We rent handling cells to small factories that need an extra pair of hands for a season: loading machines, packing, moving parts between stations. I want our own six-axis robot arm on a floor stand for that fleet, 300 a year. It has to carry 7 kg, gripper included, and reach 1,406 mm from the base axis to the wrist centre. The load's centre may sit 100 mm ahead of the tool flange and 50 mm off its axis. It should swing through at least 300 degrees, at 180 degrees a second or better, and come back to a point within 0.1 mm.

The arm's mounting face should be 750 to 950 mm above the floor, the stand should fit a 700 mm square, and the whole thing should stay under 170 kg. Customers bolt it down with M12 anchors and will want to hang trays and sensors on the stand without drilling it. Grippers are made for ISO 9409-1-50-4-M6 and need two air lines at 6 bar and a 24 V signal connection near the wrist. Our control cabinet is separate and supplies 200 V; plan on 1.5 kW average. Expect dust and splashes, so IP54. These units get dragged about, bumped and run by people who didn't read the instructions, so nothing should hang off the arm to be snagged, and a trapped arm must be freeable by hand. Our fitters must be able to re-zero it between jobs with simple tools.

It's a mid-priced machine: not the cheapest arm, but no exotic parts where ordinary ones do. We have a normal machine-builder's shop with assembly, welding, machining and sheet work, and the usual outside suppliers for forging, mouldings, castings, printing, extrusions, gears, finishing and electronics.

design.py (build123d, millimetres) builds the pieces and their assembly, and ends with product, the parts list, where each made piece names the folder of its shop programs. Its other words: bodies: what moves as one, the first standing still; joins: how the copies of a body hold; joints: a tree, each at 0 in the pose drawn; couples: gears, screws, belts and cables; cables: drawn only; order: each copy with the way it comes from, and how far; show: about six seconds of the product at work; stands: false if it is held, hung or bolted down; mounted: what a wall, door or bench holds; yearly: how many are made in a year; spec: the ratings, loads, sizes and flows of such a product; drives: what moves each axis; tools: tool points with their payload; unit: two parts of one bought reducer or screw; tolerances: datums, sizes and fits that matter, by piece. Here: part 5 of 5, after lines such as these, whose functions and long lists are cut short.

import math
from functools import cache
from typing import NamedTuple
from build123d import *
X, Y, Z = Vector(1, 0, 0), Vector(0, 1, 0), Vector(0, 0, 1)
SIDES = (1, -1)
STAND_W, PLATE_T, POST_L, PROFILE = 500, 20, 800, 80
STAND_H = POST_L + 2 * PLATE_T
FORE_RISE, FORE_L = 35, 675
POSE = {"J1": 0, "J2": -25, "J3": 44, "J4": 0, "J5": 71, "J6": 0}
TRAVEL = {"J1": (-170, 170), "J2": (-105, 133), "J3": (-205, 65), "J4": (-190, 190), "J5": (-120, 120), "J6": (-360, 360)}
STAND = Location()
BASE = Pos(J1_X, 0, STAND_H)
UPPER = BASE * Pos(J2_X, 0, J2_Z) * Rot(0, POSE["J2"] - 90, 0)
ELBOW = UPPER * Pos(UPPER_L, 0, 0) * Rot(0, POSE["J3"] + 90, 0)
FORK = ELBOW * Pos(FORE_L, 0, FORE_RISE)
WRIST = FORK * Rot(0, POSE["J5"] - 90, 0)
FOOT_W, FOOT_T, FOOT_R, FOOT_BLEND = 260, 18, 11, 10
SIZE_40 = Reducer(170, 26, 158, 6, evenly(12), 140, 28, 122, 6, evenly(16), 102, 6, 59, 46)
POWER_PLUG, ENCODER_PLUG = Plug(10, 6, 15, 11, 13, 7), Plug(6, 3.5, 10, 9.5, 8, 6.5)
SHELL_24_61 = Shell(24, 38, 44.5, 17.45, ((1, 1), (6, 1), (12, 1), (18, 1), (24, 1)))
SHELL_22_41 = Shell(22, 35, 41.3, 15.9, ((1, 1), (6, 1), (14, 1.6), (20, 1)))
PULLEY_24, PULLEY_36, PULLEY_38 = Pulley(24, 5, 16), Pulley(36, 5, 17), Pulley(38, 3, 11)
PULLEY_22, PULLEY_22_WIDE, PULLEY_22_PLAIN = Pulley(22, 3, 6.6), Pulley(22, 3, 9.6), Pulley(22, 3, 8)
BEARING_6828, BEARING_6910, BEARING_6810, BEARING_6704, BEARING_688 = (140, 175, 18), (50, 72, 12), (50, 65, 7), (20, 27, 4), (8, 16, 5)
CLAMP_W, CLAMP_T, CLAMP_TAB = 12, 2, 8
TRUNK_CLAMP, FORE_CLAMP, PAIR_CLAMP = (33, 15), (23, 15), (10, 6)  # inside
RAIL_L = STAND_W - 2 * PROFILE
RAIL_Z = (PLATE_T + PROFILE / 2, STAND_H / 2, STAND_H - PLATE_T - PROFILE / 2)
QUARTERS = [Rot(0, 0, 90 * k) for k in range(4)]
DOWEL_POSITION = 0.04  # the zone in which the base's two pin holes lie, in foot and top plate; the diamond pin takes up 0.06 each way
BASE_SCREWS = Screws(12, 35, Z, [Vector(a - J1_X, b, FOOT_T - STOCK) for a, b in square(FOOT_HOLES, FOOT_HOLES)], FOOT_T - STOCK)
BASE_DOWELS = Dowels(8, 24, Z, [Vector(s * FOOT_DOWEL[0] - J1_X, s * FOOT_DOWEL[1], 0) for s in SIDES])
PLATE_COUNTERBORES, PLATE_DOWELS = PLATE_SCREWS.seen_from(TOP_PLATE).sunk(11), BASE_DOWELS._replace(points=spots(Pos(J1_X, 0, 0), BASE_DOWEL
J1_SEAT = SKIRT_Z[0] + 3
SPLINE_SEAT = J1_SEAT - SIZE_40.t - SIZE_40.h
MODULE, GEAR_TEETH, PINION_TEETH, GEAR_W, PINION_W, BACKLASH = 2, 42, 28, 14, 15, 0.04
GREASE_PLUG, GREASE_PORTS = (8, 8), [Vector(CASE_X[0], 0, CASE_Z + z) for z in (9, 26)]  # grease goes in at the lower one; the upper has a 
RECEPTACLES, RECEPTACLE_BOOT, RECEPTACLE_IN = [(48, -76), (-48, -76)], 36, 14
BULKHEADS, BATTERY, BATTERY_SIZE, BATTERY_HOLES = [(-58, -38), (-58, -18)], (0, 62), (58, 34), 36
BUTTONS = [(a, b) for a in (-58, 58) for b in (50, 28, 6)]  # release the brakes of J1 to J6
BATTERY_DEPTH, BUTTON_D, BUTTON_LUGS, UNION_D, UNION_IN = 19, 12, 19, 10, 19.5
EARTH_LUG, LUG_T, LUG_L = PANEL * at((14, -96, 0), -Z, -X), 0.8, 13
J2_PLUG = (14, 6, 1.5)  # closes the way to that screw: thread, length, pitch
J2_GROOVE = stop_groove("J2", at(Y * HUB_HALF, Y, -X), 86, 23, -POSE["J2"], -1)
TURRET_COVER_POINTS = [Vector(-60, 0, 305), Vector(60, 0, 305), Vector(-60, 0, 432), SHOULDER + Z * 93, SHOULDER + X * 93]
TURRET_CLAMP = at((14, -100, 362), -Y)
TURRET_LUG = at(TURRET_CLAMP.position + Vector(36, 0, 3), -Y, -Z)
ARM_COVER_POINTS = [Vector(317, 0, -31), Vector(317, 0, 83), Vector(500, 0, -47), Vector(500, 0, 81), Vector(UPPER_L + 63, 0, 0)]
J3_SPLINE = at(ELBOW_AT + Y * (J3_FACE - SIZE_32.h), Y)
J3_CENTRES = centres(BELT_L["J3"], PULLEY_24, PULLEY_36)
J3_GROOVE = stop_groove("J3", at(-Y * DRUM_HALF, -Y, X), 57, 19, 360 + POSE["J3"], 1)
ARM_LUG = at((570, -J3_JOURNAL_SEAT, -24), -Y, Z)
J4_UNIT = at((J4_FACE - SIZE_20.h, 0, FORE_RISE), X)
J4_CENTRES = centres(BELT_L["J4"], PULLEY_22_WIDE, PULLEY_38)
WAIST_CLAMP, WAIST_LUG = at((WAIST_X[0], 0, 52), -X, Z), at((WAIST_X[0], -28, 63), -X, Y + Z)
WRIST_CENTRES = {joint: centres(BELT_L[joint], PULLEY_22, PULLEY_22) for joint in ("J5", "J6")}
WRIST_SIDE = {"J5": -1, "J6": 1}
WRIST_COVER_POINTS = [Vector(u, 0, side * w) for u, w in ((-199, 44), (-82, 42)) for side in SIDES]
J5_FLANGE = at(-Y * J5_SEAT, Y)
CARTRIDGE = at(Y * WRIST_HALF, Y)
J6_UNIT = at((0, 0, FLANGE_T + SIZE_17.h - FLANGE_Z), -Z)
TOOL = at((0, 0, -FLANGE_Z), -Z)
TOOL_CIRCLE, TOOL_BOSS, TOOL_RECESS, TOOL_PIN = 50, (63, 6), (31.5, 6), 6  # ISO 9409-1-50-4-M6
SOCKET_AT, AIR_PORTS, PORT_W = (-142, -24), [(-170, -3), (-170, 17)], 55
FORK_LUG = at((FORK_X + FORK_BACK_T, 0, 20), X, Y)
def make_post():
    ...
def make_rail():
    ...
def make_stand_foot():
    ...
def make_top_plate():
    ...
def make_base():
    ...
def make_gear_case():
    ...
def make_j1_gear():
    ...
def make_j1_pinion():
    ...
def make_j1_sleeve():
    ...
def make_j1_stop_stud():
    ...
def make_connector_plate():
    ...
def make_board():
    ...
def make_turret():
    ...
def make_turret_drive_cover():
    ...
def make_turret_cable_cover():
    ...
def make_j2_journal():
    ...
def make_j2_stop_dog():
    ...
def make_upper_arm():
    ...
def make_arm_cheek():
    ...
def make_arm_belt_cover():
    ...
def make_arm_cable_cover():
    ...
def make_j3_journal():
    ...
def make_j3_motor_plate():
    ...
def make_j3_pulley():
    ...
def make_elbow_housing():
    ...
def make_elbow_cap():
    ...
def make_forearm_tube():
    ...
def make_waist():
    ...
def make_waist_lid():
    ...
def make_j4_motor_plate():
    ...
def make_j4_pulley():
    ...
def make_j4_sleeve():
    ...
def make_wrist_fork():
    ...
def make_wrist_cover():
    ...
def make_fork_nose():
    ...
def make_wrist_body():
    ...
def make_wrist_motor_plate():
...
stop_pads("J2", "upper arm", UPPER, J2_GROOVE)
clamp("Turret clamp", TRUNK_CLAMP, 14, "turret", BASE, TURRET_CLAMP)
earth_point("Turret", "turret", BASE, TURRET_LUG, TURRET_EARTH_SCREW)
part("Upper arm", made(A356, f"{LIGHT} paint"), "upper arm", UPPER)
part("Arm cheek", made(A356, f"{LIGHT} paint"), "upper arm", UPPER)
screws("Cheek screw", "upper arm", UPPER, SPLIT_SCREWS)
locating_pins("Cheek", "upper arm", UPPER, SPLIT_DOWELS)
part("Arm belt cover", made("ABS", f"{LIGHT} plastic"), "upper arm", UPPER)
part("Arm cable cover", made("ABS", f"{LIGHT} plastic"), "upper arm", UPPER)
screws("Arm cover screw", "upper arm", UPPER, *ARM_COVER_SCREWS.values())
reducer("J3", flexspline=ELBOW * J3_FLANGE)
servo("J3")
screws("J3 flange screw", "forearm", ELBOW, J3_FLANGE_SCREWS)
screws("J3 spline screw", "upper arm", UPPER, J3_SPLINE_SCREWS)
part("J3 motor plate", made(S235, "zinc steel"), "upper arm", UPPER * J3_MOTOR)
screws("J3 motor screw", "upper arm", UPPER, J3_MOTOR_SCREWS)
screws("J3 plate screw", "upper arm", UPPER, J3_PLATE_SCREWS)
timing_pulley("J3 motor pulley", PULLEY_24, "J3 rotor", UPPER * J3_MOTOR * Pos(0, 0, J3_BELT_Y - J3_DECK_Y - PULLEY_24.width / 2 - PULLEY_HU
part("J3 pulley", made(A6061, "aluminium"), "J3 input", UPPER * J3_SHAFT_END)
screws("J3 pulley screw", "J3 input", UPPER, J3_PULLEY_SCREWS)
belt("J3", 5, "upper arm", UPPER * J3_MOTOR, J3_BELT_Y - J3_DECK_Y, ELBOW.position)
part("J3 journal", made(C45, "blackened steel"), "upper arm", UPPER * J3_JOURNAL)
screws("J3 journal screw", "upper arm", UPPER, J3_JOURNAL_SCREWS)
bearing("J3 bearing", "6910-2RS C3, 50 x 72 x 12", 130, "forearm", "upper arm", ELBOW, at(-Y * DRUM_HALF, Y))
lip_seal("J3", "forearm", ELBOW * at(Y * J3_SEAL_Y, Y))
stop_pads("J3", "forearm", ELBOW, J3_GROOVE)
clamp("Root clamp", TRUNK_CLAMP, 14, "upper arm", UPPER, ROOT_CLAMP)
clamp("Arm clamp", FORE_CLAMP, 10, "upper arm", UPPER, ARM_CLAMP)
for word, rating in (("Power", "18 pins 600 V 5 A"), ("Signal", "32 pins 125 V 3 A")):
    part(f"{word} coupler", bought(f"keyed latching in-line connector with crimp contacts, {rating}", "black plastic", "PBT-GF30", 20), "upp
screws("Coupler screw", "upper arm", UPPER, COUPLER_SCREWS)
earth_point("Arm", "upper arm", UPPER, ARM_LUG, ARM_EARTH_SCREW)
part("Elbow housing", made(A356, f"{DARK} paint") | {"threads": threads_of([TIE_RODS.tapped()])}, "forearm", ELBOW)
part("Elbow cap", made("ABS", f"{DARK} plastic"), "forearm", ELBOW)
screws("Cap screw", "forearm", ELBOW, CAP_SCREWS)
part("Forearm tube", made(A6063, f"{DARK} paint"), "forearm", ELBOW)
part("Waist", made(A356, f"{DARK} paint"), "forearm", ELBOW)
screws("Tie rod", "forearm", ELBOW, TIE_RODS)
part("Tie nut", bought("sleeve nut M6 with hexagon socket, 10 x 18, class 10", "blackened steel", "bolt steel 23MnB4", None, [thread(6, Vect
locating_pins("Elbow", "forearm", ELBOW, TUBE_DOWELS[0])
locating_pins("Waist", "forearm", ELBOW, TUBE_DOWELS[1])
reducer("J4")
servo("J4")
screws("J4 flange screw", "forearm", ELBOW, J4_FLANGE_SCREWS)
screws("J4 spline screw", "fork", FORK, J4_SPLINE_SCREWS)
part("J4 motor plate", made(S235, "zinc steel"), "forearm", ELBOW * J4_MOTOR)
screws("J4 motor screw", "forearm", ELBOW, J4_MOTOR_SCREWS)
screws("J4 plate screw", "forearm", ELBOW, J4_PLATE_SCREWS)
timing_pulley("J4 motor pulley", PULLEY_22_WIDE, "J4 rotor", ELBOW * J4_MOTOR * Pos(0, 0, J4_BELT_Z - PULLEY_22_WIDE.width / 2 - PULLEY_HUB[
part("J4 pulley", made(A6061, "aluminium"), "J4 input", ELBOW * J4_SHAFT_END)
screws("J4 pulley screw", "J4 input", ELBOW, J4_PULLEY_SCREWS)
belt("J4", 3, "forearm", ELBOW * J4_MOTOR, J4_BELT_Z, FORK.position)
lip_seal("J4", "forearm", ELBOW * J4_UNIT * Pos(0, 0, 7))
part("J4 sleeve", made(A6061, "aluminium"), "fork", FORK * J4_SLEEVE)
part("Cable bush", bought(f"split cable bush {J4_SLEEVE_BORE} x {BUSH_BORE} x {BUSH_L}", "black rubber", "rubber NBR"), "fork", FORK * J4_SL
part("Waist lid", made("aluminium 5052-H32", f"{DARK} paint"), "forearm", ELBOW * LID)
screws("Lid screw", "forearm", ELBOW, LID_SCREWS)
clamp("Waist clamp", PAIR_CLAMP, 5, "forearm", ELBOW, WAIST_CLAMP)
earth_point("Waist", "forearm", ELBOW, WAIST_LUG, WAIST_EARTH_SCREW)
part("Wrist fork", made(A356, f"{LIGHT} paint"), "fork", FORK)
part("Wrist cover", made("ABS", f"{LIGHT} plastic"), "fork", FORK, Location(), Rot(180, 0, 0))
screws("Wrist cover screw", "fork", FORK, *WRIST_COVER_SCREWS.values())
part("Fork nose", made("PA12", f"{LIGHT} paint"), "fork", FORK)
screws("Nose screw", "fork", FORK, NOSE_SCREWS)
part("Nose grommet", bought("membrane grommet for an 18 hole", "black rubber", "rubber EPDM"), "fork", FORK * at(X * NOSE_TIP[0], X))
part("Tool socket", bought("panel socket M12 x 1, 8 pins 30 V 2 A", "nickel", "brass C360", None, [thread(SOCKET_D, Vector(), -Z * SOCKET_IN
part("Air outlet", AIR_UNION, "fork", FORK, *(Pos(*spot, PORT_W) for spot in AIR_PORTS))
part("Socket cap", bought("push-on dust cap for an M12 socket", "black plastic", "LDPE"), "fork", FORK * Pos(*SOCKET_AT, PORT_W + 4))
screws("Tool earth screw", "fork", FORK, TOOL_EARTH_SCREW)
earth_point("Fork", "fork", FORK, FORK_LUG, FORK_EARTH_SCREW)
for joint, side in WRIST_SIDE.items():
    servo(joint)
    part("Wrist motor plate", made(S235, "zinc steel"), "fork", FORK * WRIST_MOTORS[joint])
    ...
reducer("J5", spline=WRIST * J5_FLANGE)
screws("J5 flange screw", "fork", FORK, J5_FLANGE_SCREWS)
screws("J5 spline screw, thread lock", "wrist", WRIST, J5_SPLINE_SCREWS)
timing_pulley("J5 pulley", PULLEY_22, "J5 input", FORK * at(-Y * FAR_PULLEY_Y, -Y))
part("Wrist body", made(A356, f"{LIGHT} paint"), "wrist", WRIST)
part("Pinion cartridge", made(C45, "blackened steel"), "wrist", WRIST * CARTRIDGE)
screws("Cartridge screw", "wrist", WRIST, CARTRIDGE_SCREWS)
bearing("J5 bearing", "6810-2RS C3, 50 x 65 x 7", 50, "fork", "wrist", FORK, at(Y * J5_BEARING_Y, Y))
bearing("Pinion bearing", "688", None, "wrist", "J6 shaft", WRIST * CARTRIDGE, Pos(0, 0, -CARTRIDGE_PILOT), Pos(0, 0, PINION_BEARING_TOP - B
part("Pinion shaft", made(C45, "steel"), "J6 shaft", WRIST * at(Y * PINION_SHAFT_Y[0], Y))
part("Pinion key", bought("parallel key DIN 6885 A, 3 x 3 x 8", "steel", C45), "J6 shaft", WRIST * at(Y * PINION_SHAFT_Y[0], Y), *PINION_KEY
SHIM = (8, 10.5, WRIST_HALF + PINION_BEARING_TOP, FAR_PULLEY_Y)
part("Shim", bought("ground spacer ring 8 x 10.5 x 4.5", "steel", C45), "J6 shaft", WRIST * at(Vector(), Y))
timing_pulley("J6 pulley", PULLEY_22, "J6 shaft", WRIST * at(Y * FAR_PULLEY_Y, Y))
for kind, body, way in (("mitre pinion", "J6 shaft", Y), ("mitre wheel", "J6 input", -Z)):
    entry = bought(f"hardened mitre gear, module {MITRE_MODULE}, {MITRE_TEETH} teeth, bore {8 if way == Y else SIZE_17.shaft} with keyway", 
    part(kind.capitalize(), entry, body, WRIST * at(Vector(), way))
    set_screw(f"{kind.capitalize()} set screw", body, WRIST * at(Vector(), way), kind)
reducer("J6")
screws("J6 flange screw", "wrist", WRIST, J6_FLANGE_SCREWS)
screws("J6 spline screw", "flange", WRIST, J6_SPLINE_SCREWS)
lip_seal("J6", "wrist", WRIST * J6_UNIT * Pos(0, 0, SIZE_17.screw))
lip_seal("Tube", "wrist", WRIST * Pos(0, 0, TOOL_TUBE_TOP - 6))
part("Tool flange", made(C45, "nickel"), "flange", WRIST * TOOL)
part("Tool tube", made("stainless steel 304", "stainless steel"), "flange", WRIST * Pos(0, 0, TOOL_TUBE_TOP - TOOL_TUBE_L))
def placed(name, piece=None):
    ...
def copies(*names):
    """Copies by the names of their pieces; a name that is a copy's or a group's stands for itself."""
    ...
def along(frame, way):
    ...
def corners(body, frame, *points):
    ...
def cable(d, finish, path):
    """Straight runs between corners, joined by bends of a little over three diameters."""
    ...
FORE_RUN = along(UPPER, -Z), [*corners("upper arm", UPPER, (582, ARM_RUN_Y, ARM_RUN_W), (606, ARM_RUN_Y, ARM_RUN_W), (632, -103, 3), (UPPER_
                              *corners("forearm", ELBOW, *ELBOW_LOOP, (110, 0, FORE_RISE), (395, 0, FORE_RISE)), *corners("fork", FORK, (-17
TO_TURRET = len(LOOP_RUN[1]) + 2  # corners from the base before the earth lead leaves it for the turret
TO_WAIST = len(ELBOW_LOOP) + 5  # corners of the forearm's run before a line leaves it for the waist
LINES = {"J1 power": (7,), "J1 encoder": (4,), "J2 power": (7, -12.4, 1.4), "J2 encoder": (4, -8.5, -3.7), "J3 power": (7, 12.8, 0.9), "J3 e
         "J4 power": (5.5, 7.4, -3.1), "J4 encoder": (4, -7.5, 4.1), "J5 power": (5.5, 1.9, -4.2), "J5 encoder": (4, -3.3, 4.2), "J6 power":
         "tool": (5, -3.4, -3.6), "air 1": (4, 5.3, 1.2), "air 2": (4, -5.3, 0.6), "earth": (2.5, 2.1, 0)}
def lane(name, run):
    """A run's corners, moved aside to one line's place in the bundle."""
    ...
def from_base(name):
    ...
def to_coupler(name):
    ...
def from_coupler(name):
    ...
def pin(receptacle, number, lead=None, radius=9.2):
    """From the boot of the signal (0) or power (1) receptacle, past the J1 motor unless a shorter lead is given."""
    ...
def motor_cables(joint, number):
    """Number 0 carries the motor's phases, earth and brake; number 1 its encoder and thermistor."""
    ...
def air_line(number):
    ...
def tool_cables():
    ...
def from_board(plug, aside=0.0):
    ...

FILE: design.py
def board_leads():
    return [cable(2.5, "grey rubber", from_board("J1") + pin(0, 0, 11)[::-1]), cable(2.5, "grey rubber", from_board("J4") + pin(1, 0, 11)[::-1]),
            *(cable(1.2, colour, from_board(f"SW{k + 1}", side * 1.25) + corners("frame", PANEL_FACE * Pos(*spot), (-side * 2, 0, -29), (-side * 2, 0, -BUTTON_LUGS)))
              for k, spot in enumerate(BUTTONS) for side, colour in zip(SIDES, ("black rubber", "red rubber"))),
            *(cable(1.2, colour, from_board("BT1", side * 1.25) + corners("frame", PANEL_FACE * Pos(*BATTERY), *((-side * 1.25, -BATTERY_SIZE[1] / 2 - below, z) for below, z in ((17, -29), (9, -14), (0, -14)))))
              for side, colour in zip(SIDES, ("black rubber", "red rubber")))]


def from_lug(body, lug, lead):
    return corners(body, lug, (LUG_L, 0, 2), (LUG_L + lead, 0, 2))


def earth_leads():
    """One to the connector plate, and a chain from link to link."""
    turret, arm, waist, fork = (from_lug(*lug) for lug in (("turret", BASE * TURRET_LUG, 20), ("upper arm", UPPER * ARM_LUG, 19), ("forearm", ELBOW * WAIST_LUG, 10), ("fork", FORK * FORK_LUG, 12)))
    base_run, fore_run = from_base("earth"), lane("earth", FORE_RUN)
    paths = [pin(1, 7, 11) + corners("frame", BASE * EARTH_LUG, (LUG_L + 12, 0, RECEPTACLE_IN + 11), (LUG_L + 12, 0, 2), (LUG_L, 0, 2)),
             pin(1, 0, radius=0) + base_run[:TO_TURRET] + corners("turret", BASE * TURRET_LUG, (56, -14, -4)) + turret[::-1],
             turret + corners("turret", BASE * TURRET_CLAMP, (LINES["earth"][1], -30, CLAMP_T + TRUNK_CLAMP[1] / 2)) + to_coupler("earth")[TO_TURRET + 1:] + from_coupler("earth")[:1] + arm[::-1],
             arm + fore_run[:TO_WAIST] + corners("forearm", ELBOW, (290, -8, 78)) + waist[::-1],
             waist + corners("forearm", ELBOW, (296, -8, 76), (296, 0, FORE_RISE)) + fore_run[TO_WAIST:] + corners("fork", FORK, (-174, 24, 12)) + fork[::-1]]
    return [cable(LINES["earth"][0], "#b5c42a rubber", path) for path in paths]


# ================================================================ order of assembly
def put(frame, way, travel, *names):
    return {"put": copies(*names), "from": triple(along(frame, way)), "travel": travel}


def each(frame, way, travel, *names):
    return [put(frame, way, travel, name) for name in names]


def aside(name, first, *steps):
    return {"group": name, "steps": [{"put": copies(*first)}, *steps]}


def unit(joint):
    return [name for word in ("flexspline", "circular spline", "wave generator", "input outer ring", "input inner ring") if (name := f"{joint} {word}") in COPIES]


def motor_parts(joint):
    return [name for word in ("stator", "rotor", "brake", "encoder", "motor seal") if (name := f"{joint} {word}") in COPIES]


def rings(name, number=1):
    return [f"{name} {word} ring-{number}" for word in ("outer", "inner")]


def on_axis(name, travel, way=Z):
    """One copy, along an axis of its own."""
    return put(COPIES[name][0][1], way, travel, name)


def plug_in(joint):
    # Each cable comes with its motor's plug on one end and loose crimp contacts on the other. That end is drawn through bores, sleeves
    # and clamps as the arm is built, and its contacts then click into a coupler or a receptacle; no plug has to pass a bore.
    return [on_axis(f"{joint} {word} plug", 8) for word in ("power", "encoder")]


def wheel_on(name, travel=60):
    return [on_axis(name, travel), on_axis(f"{name} set screw", 25)]


def wound(joint):
    # A belt is endless: with the motor slid in, it is hooked over the flanged pulley and slid on to the plain one,
    # and then tensioned by the motor's plate.
    return {"put": [f"{joint} belt-1"], "in_place": "wound"}


def belt_motor(joint, plate):
    place = SERVOS[joint][-1]
    return aside(f"{joint} motor", motor_parts(joint), *wheel_on(f"{joint} motor pulley"), put(place, Z, 50, plate), put(place, -Z, 130, f"{joint} motor screw"), *plug_in(joint))


def rail_group(number):
    turn, top = QUARTERS[number % 4], number >= 4 * (len(RAIL_Z) - 1)
    ends = [put(turn, X * end, 40, *(f"Rail screw-{4 * number + 2 * k + j + 1}" for j in range(2))) for k, end in enumerate(SIDES)]
    nuts = [put(turn, X, RAIL_L + 20, f"T-nut-{3 * (number % 4) + k + 1}") for k in range(3)] if top else []
    return aside(f"rail {number + 1}", [f"Rail-{number + 1}"], *nuts, *ends)


def cover_on(frame, side, cover, screw, count):
    first = 0 if side > 0 else count
    return [put(frame, Y * side, 80, cover), put(frame, Y * side, 60, *(f"{screw}-{first + k + 1}" for k in range(count)))]


def stand_order():
    legs = [aside(f"leg {k + 1}", [f"Post-{k + 1}"], put(STAND, -Z, 40, f"Stand foot-{k + 1}"), put(STAND, -Z, 50, *(f"Foot screw-{4 * k + j + 1}" for j in range(4)))) for k in range(4)]
    rails = [step for k in range(4 * len(RAIL_Z)) for step in (rail_group(k), put(STAND, Z, STAND_H - RAIL_Z[k // 4] + PROFILE, f"@rail {k + 1}"))]
    return [*legs, {"put": [f"@leg {k + 1}" for k in range(4)]}, *rails, *each(STAND, Z, 40, "Top plate", "Plate screw", *pins("Base"))]


def base_order():
    return [aside("turret", ["Turret"], put(BASE, -Z, 30, "J1 seal"), put(BASE, -Z, 80, *unit("J1")), *each(BASE, -Z, 80, "J1 flange screw", "J1 stop stud", "Turret buffer")),
            aside("J1 motor", motor_parts("J1"), *wheel_on("J1 pinion"), *plug_in("J1")),
            aside("J1 drive", ["Gear case"], put(BASE, Z, 30, *pins("Case")), put(BASE, -X, 20, "Grease plug", "Relief valve"), *each(BASE, -Z, 160, "J1 sleeve", "Case O-ring", "@J1 motor", "J1 motor screw")),
            aside("panel", ["Connector plate"], *each(BASE, -X, 40, "Air inlet", "Brake release button", "Battery drawer", "Battery screw"),
                  *each(BASE, X, 40, "Power receptacle", "Signal receptacle", "Receptacle screw", "Button nut", "Board spacer", "Board", "Board screw", "Earth lug", "Earth screw")),
            aside("base", ["Base"], put(BASE, Z, 80, "@turret"), *each(BASE, -Z, 290, "J1 spline screw", "J1 gear", "J1 gear screw", "@J1 drive", "Case screw", "Base clamp", "Base clamp screw"),
                  *each(BASE, -X, 60, "@panel", "Panel screw")),
            put(BASE, Z, 40, "@base"), *({"put": [f"Base screw-{k + 1}"], "path": [[0, 0, 50], [0, math.copysign(100, seat.Y), 0]]} for k, seat in enumerate(BASE_SCREWS.seats))]


def shoulder_order():
    return [aside("J2 motor", motor_parts("J2"), *plug_in("J2")), belt_motor("J3", "J3 motor plate"),
            aside("upper arm", ["Upper arm"], put(UPPER, Y, 30, "J2 stop pad"), put(UPPER, -Y, 40, *rings("J2 bearing")),
                  *each(UPPER, Y, 170, "@J3 motor", "J3 plate screw"), put(UPPER, -Y, 90, *pins("Cheek")), *each(UPPER, -Y, 90, "Root clamp", "Root clamp screw")),
            put(UPPER, X, 260, "@upper arm"), *each(BASE, Y, 70, "J2 stop dog", "J2 dog screw"), put(BASE, Y, 90, *unit("J2")), put(BASE, Y, 60, "J2 flange screw"),
            *each(BASE, -Y, 240, "J2 spline screw", "@J2 motor", "J2 motor screw"), *each(BASE, Y, 60, "J2 end screw", "J2 plug"),
            *each(BASE, -Y, 80, "J2 journal", "J2 journal screw", "Turret clamp", "Turret clamp screw", "Turret earth lug", "Turret earth screw")]


def forearm_order():
    """The J4 belt is inspected through the waist's window. To change it, part the couplers and free the forearm's harness, turn J4
    until the fork uncovers each tie nut in turn, undo them, and draw the waist forward with the wrist and that harness on it."""
    return [belt_motor("J4", "J4 motor plate"),
            aside("waist", ["Waist"], put(ELBOW, X, 60, *unit("J4")), *each(ELBOW, X, 60, "J4 flange screw", "J4 seal"),
                  *each(ELBOW, -X, 140, "J4 pulley", "J4 pulley screw", "@J4 motor", "J4 plate screw"), wound("J4"), *each(ELBOW, -Z, 20, "Waist lid", "Lid screw"),
                  *each(ELBOW, -X, 30, "Waist clamp", "Waist clamp screw", "Waist earth lug", "Waist earth screw"), put(ELBOW, -X, 30, *pins("Waist"))),
            aside("forearm", ["Elbow housing"], put(ELBOW, -Y, 30, *rings("J3 bearing")), put(ELBOW, -Y, 30, "J3 stop pad"), put(ELBOW, Y, 70, *unit("J3")), *each(ELBOW, Y, 70, "J3 flange screw", "J3 seal"),
                  put(ELBOW, X, 30, *pins("Elbow"), "Tie rod"), *each(ELBOW, X, 260, "Forearm tube", "@waist", "Tie nut"), *each(ELBOW, -X, 90, "Elbow cap", "Cap screw")),
            put(UPPER, -Y, 160, "@forearm"), *each(UPPER, Y, 60, "J3 spline screw", "J3 pulley", "J3 pulley screw"), wound("J3"),
            *each(UPPER, -Y, 120, "Arm cheek", "Cheek screw", "J3 journal", "J3 journal screw"),
            *each(UPPER, -Y, 40, "Arm clamp", "Arm clamp screw", "Power coupler", "Signal coupler", "Coupler screw", "Arm earth lug", "Arm earth screw")]

def wrist_order():
    return [put(FORK, X, 30, "Wrist fork"), *each(FORK, X, 330, "J4 spline screw", "J4 sleeve", "Cable bush", "Fork earth lug", "Fork earth screw"),
            *each(FORK, Z, 30, "Tool socket", "Socket cap", "Air outlet", "Tool earth screw"),
            *(step for k, (joint, side) in enumerate(WRIST_SIDE.items()) for step in (belt_motor(joint, f"Wrist motor plate-{k + 1}"), *each(FORK, Y * side, 110, f"@{joint} motor", f"{joint} plate screw"))),
            *each(FORK, X, 150, "Fork nose", "Nose screw", "Nose grommet"), put(WRIST, -Z, 110, "Wrist body"),
            put(FORK, -Y, 40, *unit("J5")), put(FORK, -Y, 30, "J5 flange screw"), put(FORK, Y, 90, "J5 spline screw, thread lock"), *wheel_on("J5 pulley"),
            aside("J6 reducer", unit("J6"), on_axis("Mitre wheel", 30, -Z), on_axis("Mitre wheel set screw", 45)),
            *each(WRIST, -Z, 70, "@J6 reducer", "J6 flange screw", "J6 seal"), put(WRIST, Z, 20, "Tube seal"),
            # Each ring is pressed by a sleeve on its own face, against an anvil: the bearings go on their shafts before those go into their bores.
            aside("pinion shaft", ["Pinion shaft"], put(WRIST, Y, 30, *rings("Pinion bearing", 2))),
            aside("cartridge", ["Pinion cartridge"], put(WRIST, -Y, 30, *rings("J5 bearing")), put(WRIST, -Y, 20, *rings("Pinion bearing")), put(WRIST, Y, 50, "@pinion shaft"),
                  put(WRIST, Y, 20, "Shim"), put(WRIST, X, 30, "Pinion key"), put(WRIST, -Y, 30, "Mitre pinion"), on_axis("Mitre pinion set screw", 30), *wheel_on("J6 pulley")),
            *each(WRIST, Y, 60, "@cartridge", "Cartridge screw"), wound("J5"), wound("J6"),
            aside("flange", ["Tool flange"], put(WRIST, Z, 20, "Tool tube")), *each(WRIST, -Z, 120, "@flange", "J6 spline screw")]


def covers_order():
    # Side covers, waist lid, connector plate and gear case are bedded in a sealant that doesn't set
    return [step for side, turret, arm in ((1, "drive", "belt"), (-1, "cable", "cable")) for step in (
        *cover_on(BASE, side, f"Turret {turret} cover", "Turret cover screw", len(TURRET_COVER_POINTS)), *cover_on(UPPER, side, f"Arm {arm} cover", "Arm cover screw", len(ARM_COVER_POINTS)),
        *cover_on(FORK, side, f"Wrist cover-{1 if side > 0 else 2}", "Wrist cover screw", len(WRIST_COVER_POINTS)))]


def hinge(name, on, moves, frame, axis=Z):
    limits = {"range": [end - POSE[name] for end in TRAVEL[name]]} if name in TRAVEL else {}
    return {"name": name, "type": "hinge", "on": on, "moves": moves, "at": triple(frame.position), "axis": triple(along(frame, axis))} | limits


def joined(kind, holder, *names):
    return [[copy, f"{holder}-1", kind] for copy in copies(*names)]


BODIES = {"frame": []}
for name, places in COPIES.items():
    for copy, (body, _) in zip(copies(name), places):
        BODIES.setdefault(body, []).append(copy)

if __name__ == "__main__":
    assembly = Compound(children=[
        *placed("Post", make_post()),  # Post
        *placed("Stand foot", make_stand_foot()),  # Stand foot
        *placed("Rail", make_rail()),  # Rail
        *placed("Top plate", make_top_plate()),  # Top plate
        *placed("T-nut", make_t_nut()),  # T-nut
        *placed("Plate screw"),  # Plate screw
        *placed("Foot screw"),  # Foot screw
        *placed("Rail screw"),  # Rail screw
        *placed("Base", make_base()),  # Base
        *placed("Base screw"),  # Base screw
        *placed("Base dowel"),  # Base dowel
        *placed("Base diamond pin"),  # Base diamond pin
        *placed("J1 flexspline", make_flexspline("J1")),  # J1 flexspline
        *placed("J1 circular spline", make_circular_spline("J1")),  # J1 circular spline
        *placed("J1 wave generator", make_wave_generator("J1")),  # J1 wave generator
        *placed("J1 stator", make_stator("J1")),  # J1 stator
        *placed("J1 brake", make_brake("J1")),  # J1 brake
        *placed("J1 encoder", make_encoder("J1")),  # J1 encoder
        *placed("J1 rotor", make_rotor("J1")),  # J1 rotor
        *placed("J1 motor seal", make_lip_seal("J1 motor")),  # J1 motor seal
        *placed("J1 power plug", make_plug(POWER_PLUG)),  # J1 power plug
        *placed("J1 encoder plug", make_plug(ENCODER_PLUG)),  # J1 encoder plug
        *placed("J1 flange screw"),  # J1 flange screw
        *placed("J1 spline screw"),  # J1 spline screw
        *placed("J1 gear", make_j1_gear()),  # J1 gear
        *placed("J1 gear screw"),  # J1 gear screw
        *placed("J1 pinion", make_j1_pinion()),  # J1 pinion
        *placed("J1 pinion set screw"),  # J1 pinion set screw
        *placed("Gear case", make_gear_case()),  # Gear case
        *placed("Case screw"),  # Case screw
        *placed("Grease plug", make_screw_plug(*GREASE_PLUG)),  # Grease plug
        *placed("Relief valve", make_relief_valve()),  # Relief valve
        *placed("Case O-ring", make_o_ring()),  # Case O-ring
        *placed("Case dowel"),  # Case dowel
        *placed("Case diamond pin"),  # Case diamond pin
        *placed("J1 motor screw"),  # J1 motor screw
        *placed("J1 sleeve", make_j1_sleeve()),  # J1 sleeve
        *placed("Base clamp", make_clamp(TRUNK_CLAMP)),  # Base clamp
        *placed("Base clamp screw"),  # Base clamp screw
        *placed("J1 seal", make_lip_seal("J1")),  # J1 seal
        *placed("J1 stop stud", make_j1_stop_stud()),  # J1 stop stud
        *placed("Turret buffer", make_buffer()),  # Turret buffer
        *placed("Connector plate", make_connector_plate()),  # Connector plate
        *placed("Panel screw"),  # Panel screw
        *placed("Signal receptacle", make_receptacle(SHELL_24_61)),  # Signal receptacle
        *placed("Power receptacle", make_receptacle(SHELL_22_41)),  # Power receptacle
        *placed("Receptacle screw"),  # Receptacle screw
        *placed("Air inlet", make_air_union()),  # Air inlet
        *placed("Brake release button", make_button()),  # Brake release button
        *placed("Button nut", make_button_nut()),  # Button nut
        *placed("Battery drawer", make_battery_drawer()),  # Battery drawer
        *placed("Battery screw"),  # Battery screw
        *placed("Board", make_board()),  # Board
        *placed("Board spacer", make_spacer()),  # Board spacer
        *placed("Board screw"),  # Board screw
        *placed("Earth lug", make_earth_lug()),  # Earth lug
        *placed("Earth screw"),  # Earth screw
        *placed("Turret", make_turret()),  # Turret
        *placed("Turret drive cover", make_turret_drive_cover()),  # Turret drive cover
        *placed("Turret cable cover", make_turret_cable_cover()),  # Turret cable cover
        *placed("Turret cover screw"),  # Turret cover screw
        *placed("J2 flexspline", make_flexspline("J2")),  # J2 flexspline
        *placed("J2 circular spline", make_circular_spline("J2")),  # J2 circular spline
        *placed("J2 wave generator", make_wave_generator("J2")),  # J2 wave generator
        *placed("J2 stator", make_stator("J2")),  # J2 stator
        *placed("J2 brake", make_brake("J2")),  # J2 brake
        *placed("J2 encoder", make_encoder("J2")),  # J2 encoder
        *placed("J2 rotor", make_rotor("J2")),  # J2 rotor
        *placed("J2 power plug", make_plug(POWER_PLUG)),  # J2 power plug
        *placed("J2 encoder plug", make_plug(ENCODER_PLUG)),  # J2 encoder plug
        *placed("J2 flange screw"),  # J2 flange screw
        *placed("J2 spline screw"),  # J2 spline screw
        *placed("J2 motor screw"),  # J2 motor screw
        *placed("J2 end screw"),  # J2 end screw
        *placed("J2 plug", make_screw_plug(*J2_PLUG[:2])),  # J2 plug
        *placed("J2 journal", make_j2_journal()),  # J2 journal
        *placed("J2 journal screw"),  # J2 journal screw
        *placed("J2 bearing outer ring", make_bearing_ring(BEARING_6828, False)),  # J2 bearing outer ring
        *placed("J2 bearing inner ring", make_bearing_ring(BEARING_6828, True)),  # J2 bearing inner ring
        *placed("J2 stop dog", make_j2_stop_dog()),  # J2 stop dog
        *placed("J2 dog screw"),  # J2 dog screw
        *placed("J2 stop pad", make_stop_pad(J2_GROOVE)),  # J2 stop pad
        *placed("Turret clamp", make_clamp(TRUNK_CLAMP)),  # Turret clamp
        *placed("Turret clamp screw"),  # Turret clamp screw
        *placed("Turret earth lug", make_earth_lug()),  # Turret earth lug
        *placed("Turret earth screw"),  # Turret earth screw
        *placed("Upper arm", make_upper_arm()),  # Upper arm
        *placed("Arm cheek", make_arm_cheek()),  # Arm cheek
        *placed("Cheek screw"),  # Cheek screw
        *placed("Cheek dowel"),  # Cheek dowel
        *placed("Cheek diamond pin"),  # Cheek diamond pin
        *placed("Arm belt cover", make_arm_belt_cover()),  # Arm belt cover
        *placed("Arm cable cover", make_arm_cable_cover()),  # Arm cable cover
        *placed("Arm cover screw"),  # Arm cover screw
        *placed("J3 flexspline", make_flexspline("J3")),  # J3 flexspline
        *placed("J3 circular spline", make_circular_spline("J3")),  # J3 circular spline
        *placed("J3 wave generator", make_wave_generator("J3")),  # J3 wave generator
        *placed("J3 stator", make_stator("J3")),  # J3 stator
        *placed("J3 brake", make_brake("J3")),  # J3 brake
        *placed("J3 encoder", make_encoder("J3")),  # J3 encoder
        *placed("J3 rotor", make_rotor("J3")),  # J3 rotor
        *placed("J3 power plug", make_plug(POWER_PLUG)),  # J3 power plug
        *placed("J3 encoder plug", make_plug(ENCODER_PLUG)),  # J3 encoder plug
        *placed("J3 flange screw"),  # J3 flange screw
        *placed("J3 spline screw"),  # J3 spline screw
        *placed("J3 motor plate", make_j3_motor_plate()),  # J3 motor plate
        *placed("J3 motor screw"),  # J3 motor screw
        *placed("J3 plate screw"),  # J3 plate screw
        *placed("J3 motor pulley", make_pulley(PULLEY_24)),  # J3 motor pulley
        *placed("J3 motor pulley set screw"),  # J3 motor pulley set screw
        *placed("J3 pulley", make_j3_pulley()),  # J3 pulley
        *placed("J3 pulley screw"),  # J3 pulley screw
        *placed("J3 belt", make_belt("J3", PULLEY_24, PULLEY_36, J3_CENTRES)),  # J3 belt
        *placed("J3 journal", make_j3_journal()),  # J3 journal
        *placed("J3 journal screw"),  # J3 journal screw
        *placed("J3 bearing outer ring", make_bearing_ring(BEARING_6910, False)),  # J3 bearing outer ring
        *placed("J3 bearing inner ring", make_bearing_ring(BEARING_6910, True)),  # J3 bearing inner ring
        *placed("J3 seal", make_lip_seal("J3")),  # J3 seal
        *placed("J3 stop pad", make_stop_pad(J3_GROOVE)),  # J3 stop pad
        *placed("Root clamp", make_clamp(TRUNK_CLAMP)),  # Root clamp
        *placed("Root clamp screw"),  # Root clamp screw
        *placed("Arm clamp", make_clamp(FORE_CLAMP)),  # Arm clamp
        *placed("Arm clamp screw"),  # Arm clamp screw
        *placed("Power coupler", make_coupler("Power")),  # Power coupler
        *placed("Signal coupler", make_coupler("Signal")),  # Signal coupler
        *placed("Coupler screw"),  # Coupler screw
        *placed("Arm earth lug", make_earth_lug()),  # Arm earth lug
        *placed("Arm earth screw"),  # Arm earth screw
        *placed("Elbow housing", make_elbow_housing()),  # Elbow housing
        *placed("Elbow cap", make_elbow_cap()),  # Elbow cap
        *placed("Cap screw"),  # Cap screw
        *placed("Forearm tube", make_forearm_tube()),  # Forearm tube
        *placed("Waist", make_waist()),  # Waist
        *placed("Tie rod"),  # Tie rod
        *placed("Tie nut", make_tie_nut()),  # Tie nut
        *placed("Elbow dowel"),  # Elbow dowel
        *placed("Elbow diamond pin"),  # Elbow diamond pin
        *placed("Waist dowel"),  # Waist dowel
        *placed("Waist diamond pin"),  # Waist diamond pin
        *placed("J4 flexspline", make_flexspline("J4")),  # J4 flexspline
        *placed("J4 circular spline", make_circular_spline("J4")),  # J4 circular spline
        *placed("J4 wave generator", make_wave_generator("J4")),  # J4 wave generator
        *placed("J4 stator", make_stator("J4")),  # J4 stator
        *placed("J4 brake", make_brake("J4")),  # J4 brake
        *placed("J4 encoder", make_encoder("J4")),  # J4 encoder
        *placed("J4 rotor", make_rotor("J4")),  # J4 rotor
        *placed("J4 power plug", make_plug(POWER_PLUG)),  # J4 power plug
        *placed("J4 encoder plug", make_plug(ENCODER_PLUG)),  # J4 encoder plug
        *placed("J4 flange screw"),  # J4 flange screw
        *placed("J4 spline screw"),  # J4 spline screw
        *placed("J4 motor plate", make_j4_motor_plate()),  # J4 motor plate
        *placed("J4 motor screw"),  # J4 motor screw
        *placed("J4 plate screw"),  # J4 plate screw
        *placed("J4 motor pulley", make_pulley(PULLEY_22_WIDE)),  # J4 motor pulley
        *placed("J4 motor pulley set screw"),  # J4 motor pulley set screw
        *placed("J4 pulley", make_j4_pulley()),  # J4 pulley
        *placed("J4 pulley screw"),  # J4 pulley screw
        *placed("J4 belt", make_belt("J4", PULLEY_22_WIDE, PULLEY_38, J4_CENTRES)),  # J4 belt
        *placed("J4 seal", make_lip_seal("J4")),  # J4 seal
        *placed("J4 sleeve", make_j4_sleeve()),  # J4 sleeve
        *placed("Cable bush", make_cable_bush()),  # Cable bush
        *placed("Waist lid", make_waist_lid()),  # Waist lid
        *placed("Lid screw"),  # Lid screw
        *placed("Waist clamp", make_clamp(PAIR_CLAMP)),  # Waist clamp
        *placed("Waist clamp screw"),  # Waist clamp screw
        *placed("Waist earth lug", make_earth_lug()),  # Waist earth lug
        *placed("Waist earth screw"),  # Waist earth screw
        *placed("Wrist fork", make_wrist_fork()),  # Wrist fork
        *placed("Wrist cover", make_wrist_cover()),  # Wrist cover
        *placed("Wrist cover screw"),  # Wrist cover screw
        *placed("Fork nose", make_fork_nose()),  # Fork nose
        *placed("Nose screw"),  # Nose screw
        *placed("Nose grommet", make_grommet()),  # Nose grommet
        *placed("Tool socket", make_tool_socket()),  # Tool socket
        *placed("Air outlet", make_air_union()),  # Air outlet
        *placed("Socket cap", make_socket_cap()),  # Socket cap
        *placed("Tool earth screw"),  # Tool earth screw
        *placed("Fork earth lug", make_earth_lug()),  # Fork earth lug
        *placed("Fork earth screw"),  # Fork earth screw
        *placed("J5 stator", make_stator("J5")),  # J5 stator
        *placed("J5 brake", make_brake("J5")),  # J5 brake
        *placed("J5 encoder", make_encoder("J5")),  # J5 encoder
        *placed("J5 rotor", make_rotor("J5")),  # J5 rotor
        *placed("J5 power plug", make_plug(POWER_PLUG)),  # J5 power plug
        *placed("J5 encoder plug", make_plug(ENCODER_PLUG)),  # J5 encoder plug
        *placed("Wrist motor plate", make_wrist_motor_plate()),  # Wrist motor plate
        *placed("J5 motor screw"),  # J5 motor screw
        *placed("J5 plate screw"),  # J5 plate screw
        *placed("J5 motor pulley", make_pulley(PULLEY_22_PLAIN)),  # J5 motor pulley
        *placed("J5 motor pulley set screw"),  # J5 motor pulley set screw
        *placed("J5 belt", make_belt("J5", PULLEY_22_PLAIN, PULLEY_22, WRIST_CENTRES["J5"])),  # J5 belt
        *placed("J6 stator", make_stator("J6")),  # J6 stator
        *placed("J6 brake", make_brake("J6")),  # J6 brake
        *placed("J6 encoder", make_encoder("J6")),  # J6 encoder
        *placed("J6 rotor", make_rotor("J6")),  # J6 rotor
        *placed("J6 power plug", make_plug(POWER_PLUG)),  # J6 power plug
        *placed("J6 encoder plug", make_plug(ENCODER_PLUG)),  # J6 encoder plug
        *placed("J6 motor screw"),  # J6 motor screw
        *placed("J6 plate screw"),  # J6 plate screw
        *placed("J6 motor pulley", make_pulley(PULLEY_22_PLAIN)),  # J6 motor pulley
        *placed("J6 motor pulley set screw"),  # J6 motor pulley set screw
        *placed("J6 belt", make_belt("J6", PULLEY_22_PLAIN, PULLEY_22, WRIST_CENTRES["J6"])),  # J6 belt
        *placed("J5 flexspline", make_flexspline("J5")),  # J5 flexspline
        *placed("J5 circular spline", make_circular_spline("J5")),  # J5 circular spline
        *placed("J5 wave generator", make_wave_generator("J5")),  # J5 wave generator
        *placed("J5 input outer ring", make_bearing_ring(BEARING_688, False)),  # J5 input outer ring
        *placed("J5 input inner ring", make_bearing_ring(BEARING_688, True)),  # J5 input inner ring
        *placed("J5 flange screw"),  # J5 flange screw
        *placed("J5 spline screw, thread lock"),  # J5 spline screw, thread lock
        *placed("J5 pulley", make_pulley(PULLEY_22)),  # J5 pulley
        *placed("J5 pulley set screw"),  # J5 pulley set screw
        *placed("Wrist body", make_wrist_body()),  # Wrist body
        *placed("Pinion cartridge", make_pinion_cartridge()),  # Pinion cartridge
        *placed("Cartridge screw"),  # Cartridge screw
        *placed("J5 bearing outer ring", make_bearing_ring(BEARING_6810, False)),  # J5 bearing outer ring
        *placed("J5 bearing inner ring", make_bearing_ring(BEARING_6810, True)),  # J5 bearing inner ring
        *placed("Pinion bearing outer ring", make_bearing_ring(BEARING_688, False)),  # Pinion bearing outer ring
        *placed("Pinion bearing inner ring", make_bearing_ring(BEARING_688, True)),  # Pinion bearing inner ring
        *placed("Pinion shaft", make_pinion_shaft()),  # Pinion shaft
        *placed("Pinion key", make_pinion_key()),  # Pinion key
        *placed("Shim", ring(*SHIM)),  # Shim
        *placed("J6 pulley", make_pulley(PULLEY_22)),  # J6 pulley
        *placed("J6 pulley set screw"),  # J6 pulley set screw
        *placed("Mitre pinion", make_mitre_gear("mitre pinion")),  # Mitre pinion
        *placed("Mitre pinion set screw"),  # Mitre pinion set screw
        *placed("Mitre wheel", make_mitre_gear("mitre wheel")),  # Mitre wheel
        *placed("Mitre wheel set screw"),  # Mitre wheel set screw
        *placed("J6 flexspline", make_flexspline("J6")),  # J6 flexspline
        *placed("J6 circular spline", make_circular_spline("J6")),  # J6 circular spline
        *placed("J6 wave generator", make_wave_generator("J6")),  # J6 wave generator
        *placed("J6 input outer ring", make_bearing_ring(BEARING_6704, False)),  # J6 input outer ring
        *placed("J6 input inner ring", make_bearing_ring(BEARING_6704, True)),  # J6 input inner ring
        *placed("J6 flange screw"),  # J6 flange screw
        *placed("J6 spline screw"),  # J6 spline screw
        *placed("J6 seal", make_lip_seal("J6")),  # J6 seal
        *placed("Tube seal", make_lip_seal("Tube")),  # Tube seal
        *placed("Tool flange", make_tool_flange()),  # Tool flange
        *placed("Tool tube", make_tool_tube()),  # Tool tube
    ])

product = {
    "name": "Six-axis industrial robot arm, 7 kg, on a profile stand",
    "yearly": 300,
    "pieces": ENTRIES,
    "bodies": BODIES,
    # "glue" on the sleeves and the tool tube is retaining compound; the three support bearings are pressed in with it too.
    # The rubber of the seals, the cable bush and the dust cap is oversize, and is drawn as squeezed
    "joins": [*joined("press", "Top plate", *pins("Base")), *joined("press", "Gear case", *pins("Case")), *joined("glue", "Gear case", "J1 sleeve"), *joined("press", "Turret", "J1 seal", "J1 stop stud"),
              *joined("press", "J1 stop stud", "Turret buffer"), *joined("press", "Tool socket", "Socket cap"),
              *joined("press", "Upper arm", *pins("Cheek"), "J2 bearing outer ring"), *joined("glue", "Upper arm", "J2 stop pad"), *joined("press", "J2 journal", "J2 bearing inner ring"),
              *joined("press", "J3 journal", "J3 bearing inner ring"), *joined("glue", "Elbow housing", "J3 stop pad"),
              *joined("press", "Elbow housing", "J3 bearing outer ring", "J3 seal", *pins("Elbow")), *joined("press", "Waist", "J4 seal", *pins("Waist")),
              *joined("glue", "Wrist fork", "J4 sleeve"), *joined("press", "J4 sleeve", "Cable bush"), *joined("press", "Wrist fork", "J5 bearing outer ring"),
              *joined("press", "Pinion cartridge", "J5 bearing inner ring", "Pinion bearing outer ring"),
              *joined("press", "Pinion shaft", "Pinion bearing inner ring"), *joined("press", "Wrist body", "J6 seal", "Tube seal"), *joined("glue", "Tool flange", "Tool tube"),
              *joined("snap", "Fork nose", "Nose grommet"),
              *(join for joint, (motor, _) in MOTORS.items() for join in (
                  *joined("press", f"{joint} brake" if motor.frame == 80 else f"{joint} encoder", f"{joint} power plug"), *joined("press", f"{joint} encoder", f"{joint} encoder plug")))],
    # The ranges of J1 to J6 are the controller's. J1 to J3 meet a buffer one degree further on; the wrist has none.
    "joints": [hinge("J1", "frame", "turret", BASE * Pos(0, 0, J1_SEAT - SIZE_40.t)), hinge("J2", "turret", "upper arm", UPPER, Y), hinge("J3", "upper arm", "forearm", ELBOW, Y),
               hinge("J4", "forearm", "fork", ELBOW * J4_UNIT), hinge("J5", "fork", "wrist", FORK, Y), hinge("J6", "wrist", "flange", WRIST * J6_UNIT),
               hinge("J1 input", "frame", "J1 input", BASE * Pos(0, 0, SPLINE_SEAT)), hinge("J3 input", "upper arm", "J3 input", UPPER * J3_SPLINE),
               hinge("J4 input", "forearm", "J4 input", ELBOW * J4_UNIT), hinge("J5 input", "fork", "J5 input", FORK * J5_FLANGE),
               hinge("J6 input", "wrist", "J6 input", WRIST * J6_UNIT), hinge("J6 shaft", "wrist", "J6 shaft", WRIST * CARTRIDGE),
               *(hinge(f"{joint} rotor", body, f"{joint} rotor", place) for joint, (*_, body, place) in SERVOS.items())],
    "couples": [*({"follows": "J2 rotor" if joint == "J2" else f"{joint} input", "drive": joint, "ratio": ratio, "between": copies(f"{joint} wave generator", f"{joint} {output}"), "unit": True}
                  for joint, ratio, output in (("J1", -80, "flexspline"), ("J2", 120, "flexspline"), ("J3", -80, "flexspline"),
                                               ("J4", 51, "circular spline"), ("J5", 81, "circular spline"), ("J6", 51, "circular spline"))),
                {"follows": "J1 rotor", "drive": "J1 input", "ratio": -GEAR_TEETH / PINION_TEETH, "between": copies("J1 pinion", "J1 gear")},
                {"follows": "J6 shaft", "drive": "J6 input", "ratio": -1, "between": copies("Mitre pinion", "Mitre wheel")},
                *({"follows": f"{joint} rotor", "drive": f"{joint} {driven}", "between": copies(f"{joint} motor pulley", f"{joint} pulley"), "belt": f"{joint} belt-1"}
                  for joint, driven in (("J3", "input"), ("J4", "input"), ("J5", "input"), ("J6", "shaft")))],
    # At full speed the wave generators of J1 and J2 turn 2670 and 3400 rpm, of 4000 allowed. The controller caps J2 at 580 of the
    # 800 N m that its drive could pull, to spare the J1 bearing, and at the acceleration that this gives the level arm (7.7 rad/s2).
    "drives": [{"joint": joint, "by": copies(f"{joint} stator", f"{joint} rotor"), "rated": rated, "peak": peak, "speed": speed, "brake": True} | ({"with": "J5"} if joint == "J6" else {})
               for joint, rated, peak, speed in (("J1", 265, 600, 200), ("J2", 380, 580, 170), ("J3", 150, 390, 200), ("J4", 26, 70, 370), ("J5", 18, 29, 370), ("J6", 11, 32, 600))],
    "tools": [{"on": "Tool flange-1", "at": triple((WRIST * TOOL).position), "payload_kg": 7}],

    # The cabinet (200 to 230 V AC, 3 kVA) holds the six amplifiers, the two-channel stop circuit with safety-rated limits for J2 and J3,
    # and a 24 V 2.3 A h battery for the release buttons alone, which it keeps charged; a stop takes the power off
    # the amplifiers and off the brakes, which close. The arm's wiring ends at the two receptacles.
    #   Motor rail   200 V three-phase from each amplifier, power receptacle, orange cables, each with an earth core:
    #                J1 5.8 A (18 A peak), J2 7.5 A (12 A, as capped) and J3 4.8 A (14 A) on 1 mm2; J4 1.5 A (4.5 A) and J5, J6 1.1 A (3.3 A) on
    #                0.34 mm2, through the power coupler. Pins carry the rated currents steadily, and the peaks for the second that they last.
    #   Brake rail   24 V 2 A from the cabinet's brake relays, one pair in each orange cable. A 33 V suppressor on the board lets each
    #                coil's current die at once. Each axis has a guarded release button, which feeds its own coil through the board's
    #                fuse and a diode (grey lead to the power receptacle). The cabinet gives the buttons their 24 V only while the
    #                drives are off, in a power cut from its battery. Relays that close without power then short the windings,
    #                so that a freed link sinks slowly.
    #   Encoder rail 5 V 0.9 A from the amplifiers, signal receptacle, green cables (serial pair, thermistor), J4 to J6 through the signal
    #                coupler. The board adds the battery's 3.6 V through a diode (grey lead to the signal receptacle), so that the turns
    #                are kept without power; its capacitor keeps them for a quarter of an hour while the battery is changed.
    #   Earth        1 mm2, green and yellow, from the power receptacle to a screw of its own on the connector plate, and from screw
    #                to screw on turret, upper arm, forearm and fork.
    #   Tool rail    24 V 2 A and six signals from the cabinet's I/O, signal receptacle, black cable, tool socket; two air tubes.
    # In the power receptacle the phases and earth cores of J1 to J3 and the two earth leads have the contacts of size 16. Those of
    # size 20 take the phases and earth cores of J4 to J6, the six brake pairs, and the board's 24 V and 0 V; the board's six leads
    # to the brakes are spliced to their cores behind it.
    "cables": [*(lead for joint in SERVOS for number in range(2) for lead in motor_cables(joint, number)), *tool_cables(), air_line(0), air_line(1), *board_leads(), *earth_leads()],
    "order": [*stand_order(), *base_order(), *shoulder_order(), *forearm_order(), *wrist_order(), *covers_order()],
    "show": [{"move": {"J1": -90, "J2": 35, "J3": -35, "J5": 0}, "seconds": 1.3}, {"move": {"J2": 65, "J3": -35, "J5": -30, "J6": 90}, "seconds": 0.8},
             {"move": {"J2": 25, "J3": -50, "J5": -30}, "seconds": 0.8}, {"move": {"J1": 90, "J4": 90, "J6": -90}, "seconds": 1.5},
             {"move": {"J2": 65, "J3": -35, "J4": 0, "J5": -30}, "seconds": 1}, {"move": dict.fromkeys(TRAVEL, 0), "seconds": 1.3}],
    # Each pair of pin holes is reamed in one set-up, and measured from the joint face and the round pin's hole.
    "tolerances": {name: {"general": "ISO 2768-mK", "datums": [triple(Y * (FOOT_W / 2 - FOOT_BLEND)), triple(holes[0])], "features": [{"at": triple(hole), "position": DOWEL_POSITION} for hole in holes]}
                   for name, dowels, inward in (("Base", BASE_DOWELS, Z), ("Top plate", PLATE_DOWELS, -Z)) for holes in [[point + inward * (dowels.length / 4) for point in dowels.points]]},
    "stands": False,
    "mounted": copies("Stand foot"),  # by two M12 floor anchors each
    # Mass and power are estimates: 80 kg for the arm and 70 kg for the stand.
    "spec": {"grams": 150000, "volts": 200, "watts": 1500, "mates": [["Tool flange-1", f"PCD {TOOL_CIRCLE}"]],
             "flows": [{"of": "air", "bar": 6, "in": triple((PANEL_FACE * Pos(*inlet, 4)).position), "out": triple((FORK * Pos(*outlet, PORT_W + 4)).position), "bore": 2.5}
                       for inlet, outlet in zip(BULKHEADS, AIR_PORTS)]},
}
